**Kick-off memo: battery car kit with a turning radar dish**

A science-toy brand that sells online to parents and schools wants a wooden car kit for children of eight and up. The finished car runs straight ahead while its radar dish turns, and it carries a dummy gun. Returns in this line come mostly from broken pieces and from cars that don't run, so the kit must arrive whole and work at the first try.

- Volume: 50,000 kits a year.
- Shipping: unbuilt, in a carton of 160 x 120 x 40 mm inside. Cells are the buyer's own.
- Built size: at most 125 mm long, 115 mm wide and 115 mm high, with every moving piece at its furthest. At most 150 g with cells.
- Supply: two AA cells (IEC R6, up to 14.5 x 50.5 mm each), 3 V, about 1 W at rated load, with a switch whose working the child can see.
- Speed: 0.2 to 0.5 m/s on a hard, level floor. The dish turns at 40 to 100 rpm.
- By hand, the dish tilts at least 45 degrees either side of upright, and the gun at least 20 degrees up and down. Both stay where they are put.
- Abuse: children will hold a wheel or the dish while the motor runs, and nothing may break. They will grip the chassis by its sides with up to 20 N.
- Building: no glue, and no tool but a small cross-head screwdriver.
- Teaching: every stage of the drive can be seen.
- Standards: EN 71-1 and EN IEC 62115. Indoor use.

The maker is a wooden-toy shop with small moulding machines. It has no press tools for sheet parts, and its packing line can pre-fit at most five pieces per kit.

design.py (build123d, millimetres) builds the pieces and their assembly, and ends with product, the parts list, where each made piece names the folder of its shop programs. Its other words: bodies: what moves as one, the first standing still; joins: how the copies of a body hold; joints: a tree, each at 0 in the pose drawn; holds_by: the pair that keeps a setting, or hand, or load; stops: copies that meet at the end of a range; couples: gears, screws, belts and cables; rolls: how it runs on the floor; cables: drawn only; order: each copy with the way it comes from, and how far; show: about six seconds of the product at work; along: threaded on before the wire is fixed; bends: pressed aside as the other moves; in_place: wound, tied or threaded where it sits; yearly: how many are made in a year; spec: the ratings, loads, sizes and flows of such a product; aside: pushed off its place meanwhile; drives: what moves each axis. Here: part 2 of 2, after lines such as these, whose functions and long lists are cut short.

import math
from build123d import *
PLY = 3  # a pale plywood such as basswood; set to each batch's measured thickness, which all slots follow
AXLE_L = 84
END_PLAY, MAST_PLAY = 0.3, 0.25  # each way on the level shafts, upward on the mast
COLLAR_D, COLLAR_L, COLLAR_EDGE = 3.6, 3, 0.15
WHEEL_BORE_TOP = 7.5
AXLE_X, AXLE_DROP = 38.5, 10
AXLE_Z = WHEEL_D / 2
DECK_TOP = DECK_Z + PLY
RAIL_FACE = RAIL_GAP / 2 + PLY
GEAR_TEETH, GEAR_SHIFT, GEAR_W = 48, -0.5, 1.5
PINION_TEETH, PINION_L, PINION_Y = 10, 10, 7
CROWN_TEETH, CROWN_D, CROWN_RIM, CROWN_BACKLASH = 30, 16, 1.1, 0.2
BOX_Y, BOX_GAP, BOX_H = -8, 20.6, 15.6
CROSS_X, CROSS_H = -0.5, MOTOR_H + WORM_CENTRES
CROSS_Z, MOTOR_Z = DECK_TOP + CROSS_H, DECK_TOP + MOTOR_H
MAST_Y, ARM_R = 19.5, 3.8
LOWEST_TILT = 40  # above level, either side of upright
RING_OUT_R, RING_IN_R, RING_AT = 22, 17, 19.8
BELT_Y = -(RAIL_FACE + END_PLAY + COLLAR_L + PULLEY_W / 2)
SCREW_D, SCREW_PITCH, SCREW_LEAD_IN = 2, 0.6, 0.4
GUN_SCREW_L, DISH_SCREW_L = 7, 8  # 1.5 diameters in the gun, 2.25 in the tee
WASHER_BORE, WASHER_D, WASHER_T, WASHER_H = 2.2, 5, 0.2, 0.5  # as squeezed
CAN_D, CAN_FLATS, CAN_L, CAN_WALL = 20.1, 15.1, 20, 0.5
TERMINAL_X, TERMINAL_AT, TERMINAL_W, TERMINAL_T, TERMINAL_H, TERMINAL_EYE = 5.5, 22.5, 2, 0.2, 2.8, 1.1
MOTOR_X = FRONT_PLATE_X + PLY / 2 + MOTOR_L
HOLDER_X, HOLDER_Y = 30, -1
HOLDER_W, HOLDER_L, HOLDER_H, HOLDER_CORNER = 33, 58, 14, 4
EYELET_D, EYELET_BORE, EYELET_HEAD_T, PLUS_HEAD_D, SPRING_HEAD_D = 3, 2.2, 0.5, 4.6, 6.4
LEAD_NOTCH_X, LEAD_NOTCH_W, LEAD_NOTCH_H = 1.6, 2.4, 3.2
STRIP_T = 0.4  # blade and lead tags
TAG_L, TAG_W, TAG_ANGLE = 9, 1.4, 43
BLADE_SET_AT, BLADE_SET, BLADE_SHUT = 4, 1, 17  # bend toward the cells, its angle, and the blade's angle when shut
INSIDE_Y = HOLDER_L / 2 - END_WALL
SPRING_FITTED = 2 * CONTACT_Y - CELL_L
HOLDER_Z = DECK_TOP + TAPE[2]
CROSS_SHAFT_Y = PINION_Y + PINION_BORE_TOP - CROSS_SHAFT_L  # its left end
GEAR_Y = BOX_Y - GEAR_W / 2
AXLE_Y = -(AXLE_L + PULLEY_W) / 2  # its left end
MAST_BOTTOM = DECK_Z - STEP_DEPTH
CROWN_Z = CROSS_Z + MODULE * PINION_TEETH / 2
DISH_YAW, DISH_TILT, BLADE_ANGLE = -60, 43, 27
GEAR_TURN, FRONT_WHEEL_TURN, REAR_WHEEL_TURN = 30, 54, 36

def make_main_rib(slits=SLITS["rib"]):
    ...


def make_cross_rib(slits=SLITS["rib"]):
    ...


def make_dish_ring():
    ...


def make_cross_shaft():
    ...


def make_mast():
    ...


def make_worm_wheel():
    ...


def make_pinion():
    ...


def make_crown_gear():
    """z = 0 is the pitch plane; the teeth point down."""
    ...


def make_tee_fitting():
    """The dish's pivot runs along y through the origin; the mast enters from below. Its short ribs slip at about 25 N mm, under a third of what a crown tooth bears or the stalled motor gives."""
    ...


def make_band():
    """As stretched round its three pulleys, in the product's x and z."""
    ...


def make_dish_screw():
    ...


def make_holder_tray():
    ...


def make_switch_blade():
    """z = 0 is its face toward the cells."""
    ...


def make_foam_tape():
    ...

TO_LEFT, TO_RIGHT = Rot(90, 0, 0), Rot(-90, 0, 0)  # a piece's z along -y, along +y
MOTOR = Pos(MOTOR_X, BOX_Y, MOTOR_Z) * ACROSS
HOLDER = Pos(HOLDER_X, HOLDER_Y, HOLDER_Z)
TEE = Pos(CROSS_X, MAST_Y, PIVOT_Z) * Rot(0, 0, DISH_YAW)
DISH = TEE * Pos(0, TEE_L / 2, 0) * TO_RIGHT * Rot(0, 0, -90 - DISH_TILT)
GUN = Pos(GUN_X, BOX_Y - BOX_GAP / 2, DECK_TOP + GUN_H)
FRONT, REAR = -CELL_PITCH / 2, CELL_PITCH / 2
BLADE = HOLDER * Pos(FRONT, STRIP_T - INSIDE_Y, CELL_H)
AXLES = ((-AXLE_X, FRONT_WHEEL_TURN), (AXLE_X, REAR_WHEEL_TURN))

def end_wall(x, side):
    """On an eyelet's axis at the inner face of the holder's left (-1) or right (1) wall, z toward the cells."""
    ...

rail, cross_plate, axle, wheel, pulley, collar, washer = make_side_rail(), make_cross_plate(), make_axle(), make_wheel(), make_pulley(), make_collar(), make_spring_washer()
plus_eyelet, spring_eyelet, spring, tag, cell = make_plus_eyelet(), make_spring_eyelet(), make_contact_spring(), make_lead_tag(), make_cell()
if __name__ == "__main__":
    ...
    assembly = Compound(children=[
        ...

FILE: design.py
        Pos(CROSS_X, CROSS_SHAFT_Y, CROSS_Z) * TO_RIGHT * make_cross_shaft(),  # Cross shaft-1
        Pos(CROSS_X, GEAR_Y, CROSS_Z) * TO_RIGHT * Rot(0, 0, 90 - GEAR_TURN) * make_worm_wheel(),  # Worm wheel-1
        Pos(CROSS_X, PINION_Y, CROSS_Z) * TO_RIGHT * Rot(0, 0, -90) * make_pinion(),  # Pinion-1
        *[Pos(x, BELT_Y, z) * TO_LEFT * pulley for x, z in ((CROSS_X, CROSS_Z), (-AXLE_X, AXLE_Z), (AXLE_X, AXLE_Z))],  # Pulley
        Pos(0, BELT_Y, 0) * TO_LEFT * make_band(),  # Band-1
        *[Pos(x, AXLE_Y, AXLE_Z) * TO_RIGHT * axle for x, _ in AXLES],  # Axle
        *[Pos(x, AXLE_Y + WHEEL_BORE_TOP, AXLE_Z) * TO_LEFT * Rot(0, 0, turn) * wheel for x, turn in AXLES],  # Wheel
        *[Pos(x, AXLE_Y + AXLE_L - WHEEL_BORE_TOP, AXLE_Z) * TO_RIGHT * Rot(0, 0, turn) * wheel for x, turn in AXLES],  # Wheel
        *[Pos(x, y, AXLE_Z) * TO_RIGHT * collar for x, _ in AXLES for y in (-RAIL_FACE - END_PLAY - COLLAR_L, RAIL_FACE + END_PLAY)],  # Collar
        Pos(CROSS_X, MAST_Y, MAST_BOTTOM) * collar,  # Collar-5
        Pos(CROSS_X, MAST_Y, MAST_BOTTOM) * make_mast(),  # Mast-1
        Pos(CROSS_X, MAST_Y, CROWN_Z) * Rot(0, 0, -90) * make_crown_gear(),  # Crown gear-1
        TEE * make_tee_fitting(),  # Tee fitting-1
        DISH * make_main_rib(),  # Main rib-1
        DISH * Pos(-PLY / 2, 0, PLY / 2) * Rot(0, 90, 0) * make_cross_rib(),  # Cross rib-1
        DISH * Pos(0, RING_AT, PLY / 2) * TO_RIGHT * make_dish_ring(),  # Dish ring-1
        DISH * Pos(0, 0, PLY) * washer,  # Spring washer-2
        DISH * Pos(0, 0, PLY + WASHER_H) * make_dish_screw(),  # Dish screw-1
        Pos(HOLDER_X, HOLDER_Y, DECK_TOP) * make_foam_tape(),  # Foam tape-1
        HOLDER * make_holder_tray(),  # Holder tray-1
        *[end_wall(x, side) * plus_eyelet for x, side in ((FRONT, -1), (REAR, 1))],  # Plus eyelet
        *[end_wall(x, side) * spring_eyelet for x, side in ((REAR, -1), (FRONT, 1))],  # Spring eyelet
        *[end_wall(x, side) * Pos(0, 0, STRIP_T + EYELET_HEAD_T) * spring for x, side in ((REAR, -1), (FRONT, 1))],  # Contact spring
        *[end_wall(x, 1) * Rot(0, 0, turn) * tag for x, turn in ((REAR, 180 + TAG_ANGLE), (FRONT, -TAG_ANGLE))],  # Lead tag
        BLADE * TO_LEFT * Rot(0, 0, BLADE_ANGLE) * make_switch_blade(),  # Switch blade-1
        *[end_wall(x, side) * Pos(0, 0, STRIP_T + EYELET_HEAD_T + SPRING_FITTED) * cell for x, side in ((FRONT, 1), (REAR, -1))],  # Cell
    ])


def made(folder, material, finish):
    return {"folder": folder, "material": material, "finish": finish}


def part_of(unit, material, finish, grams, **more):
    return {"bought": unit, "material": material, "finish": finish, "grams": grams, **more}


def tapping_screw(length):
    return part_of(f"self-tapping washer-head screw PWB {SCREW_D} x {length}, blunt, cross recess", "steel", "nickel", 0.25,
                   threads=[{"male": True, "d": SCREW_D, "pitch": -SCREW_PITCH, "from": [0, 0, 0], "to": [0, 0, -length]}])


def copies(name, count):
    return [f"{name}-{k + 1}" for k in range(count)]


def point(place):
    return list(place.position)


def way(place):
    return list(place.z_axis.direction)


def cable(points, d, finish):
    """Through the points, heading at each along the circle through it and its neighbours."""
    near = [points[0], *points, points[-1]]
    ways = [(Vector(b) - Vector(a)) / math.dist(a, b) ** 2 + (Vector(c) - Vector(b)) / math.dist(b, c) ** 2 if a != b != c else Vector(c) - Vector(a) for a, b, c in zip(near, near[1:], near[2:])]
    return {"d": d, "finish": finish, "through": [["chassis", list(at), list(toward.normalized())] for at, toward in zip(points, ways)]}


def lead(side, route, finish):
    """From its tag in the holder to the motor's right (1) or left (-1) terminal, where the bare end is looped through the eye and twisted."""
    notch, eye = HOLDER_X + side * LEAD_NOTCH_X, Vector(MOTOR_X - TERMINAL_AT, BOX_Y + side * (TERMINAL_X + TERMINAL_T / 2), MOTOR_Z + CAN_FLATS / 2 + TERMINAL_H - TERMINAL_EYE)
    start = [(notch, HOLDER_Y + y, HOLDER_Z + LEAD_NOTCH_H / 2 + 0.4) for y in (INSIDE_Y, HOLDER_L / 2 + 0.5)]
    return [cable([*start, *route], LEAD_D, finish), cable([route[-1], *[tuple(eye + step) for step in BARE_END]], CORE_D, "copper")]


MOTOR_UNIT = "small brushed DC motor 130 with top terminals, 3 V, 12000 rpm, 0.34 A"
HOLDER_UNIT = "battery holder 2 x AA with knife switch, short-circuit protection and leads, 58 x 33 x 14, 3 V"
PLATES = ["Deck", "Side rail", "Cross plate", "Mast bearer", "Left wall", "Right wall", "Motor front plate", "Motor rear plate", "Shelf", "Gun", "Main rib", "Cross rib", "Dish ring"]
ARMATURE = ["Motor armature-1", *copies("Motor coil", 3)]
MOTOR_PARTS = ["Motor can-1", "Motor end cap-1", "Motor brush cover-1", *copies("Motor terminal", 2), *copies("Motor magnet", 2), *ARMATURE]
HOLDER_PARTS = ["Holder tray-1", "Switch blade-1", *[copy for name in ("Plus eyelet", "Spring eyelet", "Contact spring", "Lead tag") for copy in copies(name, 2)]]
UP, DOWN, LEFT, RIGHT, AHEAD, BEHIND = [0, 0, 1], [0, 0, -1], [0, -1, 0], [0, 1, 0], [-1, 0, 0], [1, 0, 0]
DISH_AXIS = way(DISH * TO_RIGHT)
GUN_RANGE, TILT_RANGE, BLADE_RANGE = [-34, 24.4], [LOWEST_TILT - DISH_TILT, 180 - LOWEST_TILT - DISH_TILT], [BLADE_SHUT - BLADE_ANGLE, 117.4]
LEAD_D, CORE_D = 1.4, 0.5  # 0.2 mm2
RED_ROUTE = [(30.4, 31.3, 32.6), (26.6, 33, 31.2), (22.3, 31.2, 29.4), (18, 24.5, 28.9), (14, 15, 28.8), (7, 10.5, 29.3), (1.5, 11.5, 33), (-1.5, 15, 38), (-9, 19.5, 40.5), (-19.5, 19.5, 41.5), (-28.5, 11, 44), (-33.5, 1, 47)]
BLACK_ROUTE = [(27.2, 31.3, 33.1), (23.4, 33.2, 32.7), (18.5, 31.2, 30.8), (13, 23.5, 28.8), (11, 13.5, 30.5), (6, 8, 31), (0, 8.5, 33.5), (-3, 13, 39), (-9, 17.5, 42), (-18, 18.5, 42.8), (-26.5, 12.5, 45.5), (-31, 2, 48.5), (-33.5, -5, 48.7), (-35, -10, 47.5)]
BARE_END = [(0, 1.2, 1.8), (0, -0.8, 1.9), (0, -1.3, 0.6), (0, 0, 0), (0, 1, 0.6), (0.7, 0.6, 1.8), (0, 0, 2.4), (-0.7, 0.5, 1.6), (-0.3, 0.3, 0.8)]

product = {
    "name": "Wooden radar car kit",
    "yearly": 50000,
    "pieces": {
        **{name: made(name.lower().replace(" ", "_"), "plywood", "#e6d9bd plywood") for name in PLATES},
        "Axle": made("axle", "steel C45", "nickel"),
        "Cross shaft": made("cross_shaft", "steel C45", "nickel"),
        "Mast": made("mast", "steel C45", "nickel"),
        "Worm": made("worm", "PA6", "white plastic"),
        "Worm wheel": made("worm_wheel", "acetal (POM)", "white plastic"),
        "Pinion": made("pinion", "PA6", "#ff8a14 plastic"),
        "Crown gear": made("crown_gear", "acetal (POM)", "white plastic"),
        "Pulley": made("pulley", "PP", "#ff6a1e plastic"),
        "Tee fitting": made("tee_fitting", "PP", "#ff8a14 plastic"),
        "Collar": made("collar", "PP", "#ff8a14 plastic"),
        "Wheel": made("wheel", "PP", "black plastic"),
        "Band": part_of("rubber band 1.4 x 1.4, endless, 190 round when slack", "rubber NR", "#d2a91e rubber", 0.4),
        "Gun screw": tapping_screw(GUN_SCREW_L),
        "Dish screw": tapping_screw(DISH_SCREW_L),
        "Spring washer": part_of("curved spring washer 2.2 x 5 x 0.2, 0.65 high when free, 20 N", "spring steel", "nickel", 0.03, flexible=True),
        "Motor can": part_of(MOTOR_UNIT, "steel", "zinc steel", 5.4),
        "Motor end cap": part_of(MOTOR_UNIT, "PA6", "#e2302c plastic", 0.86),
        "Motor brush cover": part_of(MOTOR_UNIT, "PA6", "#c9c5cc plastic", 0.04),
        "Motor terminal": part_of(MOTOR_UNIT, "phosphor bronze", "copper", 0.05),
        "Motor magnet": part_of(MOTOR_UNIT, "ferrite", "dark grey paint", 2.2),
        "Motor armature": part_of(MOTOR_UNIT, "steel", "steel", 4.4),
        "Motor coil": part_of(MOTOR_UNIT, "copper", "copper", 0.6),
        "Holder tray": part_of(HOLDER_UNIT, "ABS", "black plastic", 6.5),
        "Plus eyelet": part_of(HOLDER_UNIT, "brass", "brass", 0.2),
        "Spring eyelet": part_of(HOLDER_UNIT, "brass", "brass", 0.25),
        "Contact spring": part_of(HOLDER_UNIT, "spring steel", "nickel", 0.1, flexible=True),
        "Lead tag": part_of(HOLDER_UNIT, "brass", "brass", 0.05),
        "Switch blade": part_of(HOLDER_UNIT, "steel", "nickel", 0.6, flexible=True),
        "Cell": {"bought": "CELL AA", "finish": "#2a2280 paint", "grams": 18},
        "Foam tape": part_of("double-sided foam tape pad 20 x 40 x 3", "foam", "black foam", 0.2),
    },
    "bodies": {
        "chassis": ["Deck-1"],
        "rotor": [*ARMATURE, "Worm-1"],
        "cross shaft": ["Cross shaft-1", "Worm wheel-1", "Pinion-1", "Pulley-1"],
        "front axle": ["Axle-1", "Pulley-2", "Wheel-1", "Wheel-3", "Collar-1", "Collar-2"],
        "rear axle": ["Axle-2", "Pulley-3", "Wheel-2", "Wheel-4", "Collar-3", "Collar-4"],
        "mast": ["Mast-1", "Crown gear-1", "Tee fitting-1", "Collar-5", "Dish screw-1", "Spring washer-2"],
        "dish": ["Main rib-1", "Cross rib-1", "Dish ring-1"],
        "gun": ["Gun-1", "Gun screw-1", "Spring washer-1"],
        "blade": ["Switch blade-1"],
    },
    "joins": [
        *[[rail, other, "press"] for rail in copies("Side rail", 2) for other in ("Deck-1", *copies("Cross plate", 2))],
        *[[wall, other, "press"] for wall in ("Left wall-1", "Right wall-1") for other in ("Deck-1", "Shelf-1", "Motor front plate-1", "Motor rear plate-1")],
        ["Cross rib-1", "Main rib-1", "press"], ["Dish ring-1", "Main rib-1", "press"], ["Dish ring-1", "Cross rib-1", "press"],
        ["Worm-1", "Motor armature-1", "press"],
        *[[copy, "Cross shaft-1", "press"] for copy in ("Worm wheel-1", "Pinion-1", "Pulley-1")],
        *[[copy, "Axle-1", "press"] for copy in ("Pulley-2", "Wheel-1", "Wheel-3", "Collar-1", "Collar-2")],
        *[[copy, "Axle-2", "press"] for copy in ("Pulley-3", "Wheel-2", "Wheel-4", "Collar-3", "Collar-4")],
        *[[copy, "Mast-1", "press"] for copy in ("Crown gear-1", "Tee fitting-1", "Collar-5")],
        *[[spring, rivet, "crimp"] for spring, rivet in zip(copies("Contact spring", 2), copies("Spring eyelet", 2))],
        ["Foam tape-1", "Deck-1", "glue"], ["Holder tray-1", "Foam tape-1", "glue"],  # the tape's own adhesive
        *[[copy, "Holder tray-1", "snap"] for copy in copies("Cell", 2)],
    ],
    "joints": [
        {"name": "cross shaft", "type": "hinge", "on": "chassis", "moves": "cross shaft", "at": [CROSS_X, BOX_Y, CROSS_Z], "axis": LEFT},
        {"name": "motor", "type": "hinge", "on": "chassis", "moves": "rotor", "at": point(MOTOR), "axis": AHEAD},
        {"name": "front axle", "type": "hinge", "on": "chassis", "moves": "front axle", "at": [-AXLE_X, 0, AXLE_Z], "axis": LEFT},
        {"name": "rear axle", "type": "hinge", "on": "chassis", "moves": "rear axle", "at": [AXLE_X, 0, AXLE_Z], "axis": LEFT},
        {"name": "radar", "type": "hinge", "on": "chassis", "moves": "mast", "at": [CROSS_X, MAST_Y, DECK_TOP + BOX_H], "axis": DOWN},
        {"name": "dish tilt", "type": "hinge", "on": "mast", "moves": "dish", "at": point(DISH), "axis": [-v for v in way(DISH)], "range": TILT_RANGE, "holds_by": ["Main rib-1", "Tee fitting-1"]},
        {"name": "gun", "type": "hinge", "on": "chassis", "moves": "gun", "at": point(GUN), "axis": RIGHT, "range": GUN_RANGE, "holds_by": ["Gun-1", "Left wall-1"]},
        {"name": "switch", "type": "hinge", "on": "chassis", "moves": "blade", "at": point(BLADE), "axis": LEFT, "range": BLADE_RANGE, "holds_by": ["Switch blade-1", "Plus eyelet-1"]},
    ],
    # The gun, and the blade when it is thrown open, end where pieces first meet.
    "stops": [
        {"joint": "gun", "at": GUN_RANGE[0], "between": ["Gun-1", "Motor front plate-1"]},
        {"joint": "gun", "at": GUN_RANGE[1], "between": ["Gun-1", "Cross shaft-1"]},
        *[{"joint": "dish tilt", "at": end, "between": ["Main rib-1", "Tee fitting-1"]} for end in TILT_RANGE],
        {"joint": "switch", "at": BLADE_RANGE[0], "between": ["Switch blade-1", "Holder tray-1"]},
        {"joint": "switch", "at": BLADE_RANGE[1], "between": ["Switch blade-1", "Cross shaft-1"]},
    ],
    "bends": [["Switch blade-1", "Spring eyelet-1"]],
    "couples": [
        {"follows": "cross shaft", "drive": "motor", "ratio": 1 / GEAR_TEETH, "between": ["Worm wheel-1", "Worm-1"]},
        {"follows": "radar", "drive": "cross shaft", "ratio": PINION_TEETH / CROWN_TEETH, "between": ["Crown gear-1", "Pinion-1"]},
        {"follows": "front axle", "drive": "cross shaft", "between": ["Pulley-2", "Pulley-1"], "belt": "Band-1"},
        {"follows": "rear axle", "drive": "cross shaft", "between": ["Pulley-3", "Pulley-1"], "belt": "Band-1"},
    ],
    # 0.64 mN m at 8900 rpm and 2.5 mN m stalled. At that rated load the cross shaft gets 9.6 mN m, the axles turn at 185 rpm (0.29 m/s) and the dish at 62 rpm.
    # A level floor asks 2 mN m of the cross shaft; the band slips at about 6 when a wheel is blocked. The worm locks itself.
    "drives": [{"joint": "motor", "by": ["Motor can-1", "Motor armature-1"], "rated": 0.00064, "peak": 0.0025, "speed": 8900 * 6}],
    "rolls": {"along": AHEAD, "wheels": [["front axle", "Wheel-1"], ["front axle", "Wheel-3"], ["rear axle", "Wheel-2"], ["rear axle", "Wheel-4"]], "driven_by": "rear axle"},  # both axles drive
    # One rail: 3 V from two AA cells in series, 0.34 A at rated load and 1 A stalled, on leads of 0.2 mm2. There is no board or sensor.
    # The only fuse is the short-circuit protection that the holder is bought with, and it is not drawn
    # Rear cell's plus, eyelet, tag, red lead, motor, black lead, tag, spring, front cell, eyelet, blade, spring eyelet, rear cell's minus.
    # The red lead is on the right terminal, which the 130 motor marks minus, so the motor turns clockwise as seen from its shaft.
    # The blade is the motor's only driver and its stop.
    "cables": [*lead(1, RED_ROUTE, "#d41e1e plastic"), *lead(-1, BLACK_ROUTE, "black plastic")],
    # The maker presses worm, worm wheel and crown gear on their shafts in jigs, each to its distance from the shaft's end, and bags them so.
    "order": [  # the holder's leads are laid and twisted on before the mast goes in
        {"put": ["Side rail-1"]},
        {"put": copies("Cross plate", 2), "from": RIGHT, "travel": 10},
        {"put": ["Side rail-2"], "from": RIGHT, "travel": 10},
        {"put": ["Mast bearer-1"], "from": UP, "travel": 15},
        {"put": ["Deck-1"], "from": UP, "travel": 10},
        {"group": "motor box", "steps": [
            {"group": "motor", "steps": [
                {"put": MOTOR_PARTS},
                {"put": ["Worm-1"], "from": BEHIND, "travel": 10},
                {"put": ["Motor front plate-1"], "from": AHEAD, "travel": 10},
                {"put": ["Motor rear plate-1"], "from": BEHIND, "travel": 20}]},
            {"group": "gear shaft", "steps": [
                {"put": ["Cross shaft-1"]},
                {"put": ["Worm wheel-1"], "from": RIGHT, "travel": 30}]},
            {"put": ["@motor"]},
            {"put": ["@gear shaft"], "from": UP, "travel": 15},
            {"put": ["Left wall-1"], "from": LEFT, "travel": 20},
            {"put": ["Right wall-1"], "from": RIGHT, "travel": 20}]},
        {"put": ["@motor box"], "from": UP, "travel": 10},
        {"put": ["Shelf-1"], "from": UP, "travel": 25, "aside": {copy: [0, -1.5, 0] for copy in ("Cross shaft-1", "Worm wheel-1")}},  # the shaft is slid left for the arm to pass
        {"put": ["Gun-1"], "from": UP, "travel": 15},
        {"put": ["Spring washer-1"], "from": LEFT, "travel": 15},
        {"put": ["Gun screw-1"], "from": LEFT, "travel": 15},
        {"put": ["Pinion-1"], "from": RIGHT, "travel": 15},
        {"put": ["Pulley-1"], "from": LEFT, "travel": 10},
        {"put": copies("Axle", 2), "from": LEFT, "travel": 80},
        {"put": ["Collar-1", "Collar-3"], "from": LEFT, "travel": 20},
        {"put": ["Collar-2", "Collar-4"], "from": RIGHT, "travel": 20},
        {"put": ["Pulley-2", "Pulley-3"], "from": LEFT, "travel": 20},
        {"put": ["Wheel-1", "Wheel-2"], "from": LEFT, "travel": 15},
        {"put": ["Wheel-3", "Wheel-4"], "from": RIGHT, "travel": 15},
        {"put": ["Band-1"], "in_place": "wound"},  # it is endless, and is stretched over the left wheels into the grooves
        {"put": ["Foam tape-1"], "from": UP, "travel": 10},
        {"put": HOLDER_PARTS, "from": UP, "travel": 30},
        {"group": "radar", "steps": [
            {"put": ["Mast-1"]},
            {"put": ["Crown gear-1"], "from": UP, "travel": 20},
            {"put": ["Tee fitting-1"], "from": UP, "travel": 10}]},
        {"put": ["Collar-5"], "from": AHEAD, "travel": 10},
        {"put": ["@radar"], "from": UP, "travel": 40},  # through the collar, until it stands on the step
        {"put": copies("Cell", 2), "from": UP, "travel": 20},
        {"group": "dish", "steps": [
            {"put": ["Main rib-1"]},
            {"put": ["Cross rib-1"], "from": DISH_AXIS, "travel": 25},
            {"put": ["Dish ring-1"], "from": DISH_AXIS, "travel": 10}]},
        {"put": ["@dish"], "from": way(DISH), "travel": 30},
        {"put": ["Spring washer-2"], "from": way(DISH), "travel": 15},
        {"put": ["Dish screw-1"], "from": way(DISH), "travel": 15},
    ],
    "show": [
        {"move": {"gun": 20, "dish tilt": 25}, "seconds": 1},
        {"move": {"switch": BLADE_RANGE[0]}, "seconds": 0.5},
        {"move": {"motor": 360 * GEAR_TEETH * CROWN_TEETH / PINION_TEETH}, "seconds": 3.5, "steady": True},
        {"move": {"switch": 0}, "seconds": 0.5},
        {"move": {"gun": 0, "dish tilt": 0}, "seconds": 1},
    ],
    "spec": {"size": [112, 89, 102], "grams": 120, "volts": 3, "watts": 1},  # the mass, with cells, is an estimate
}
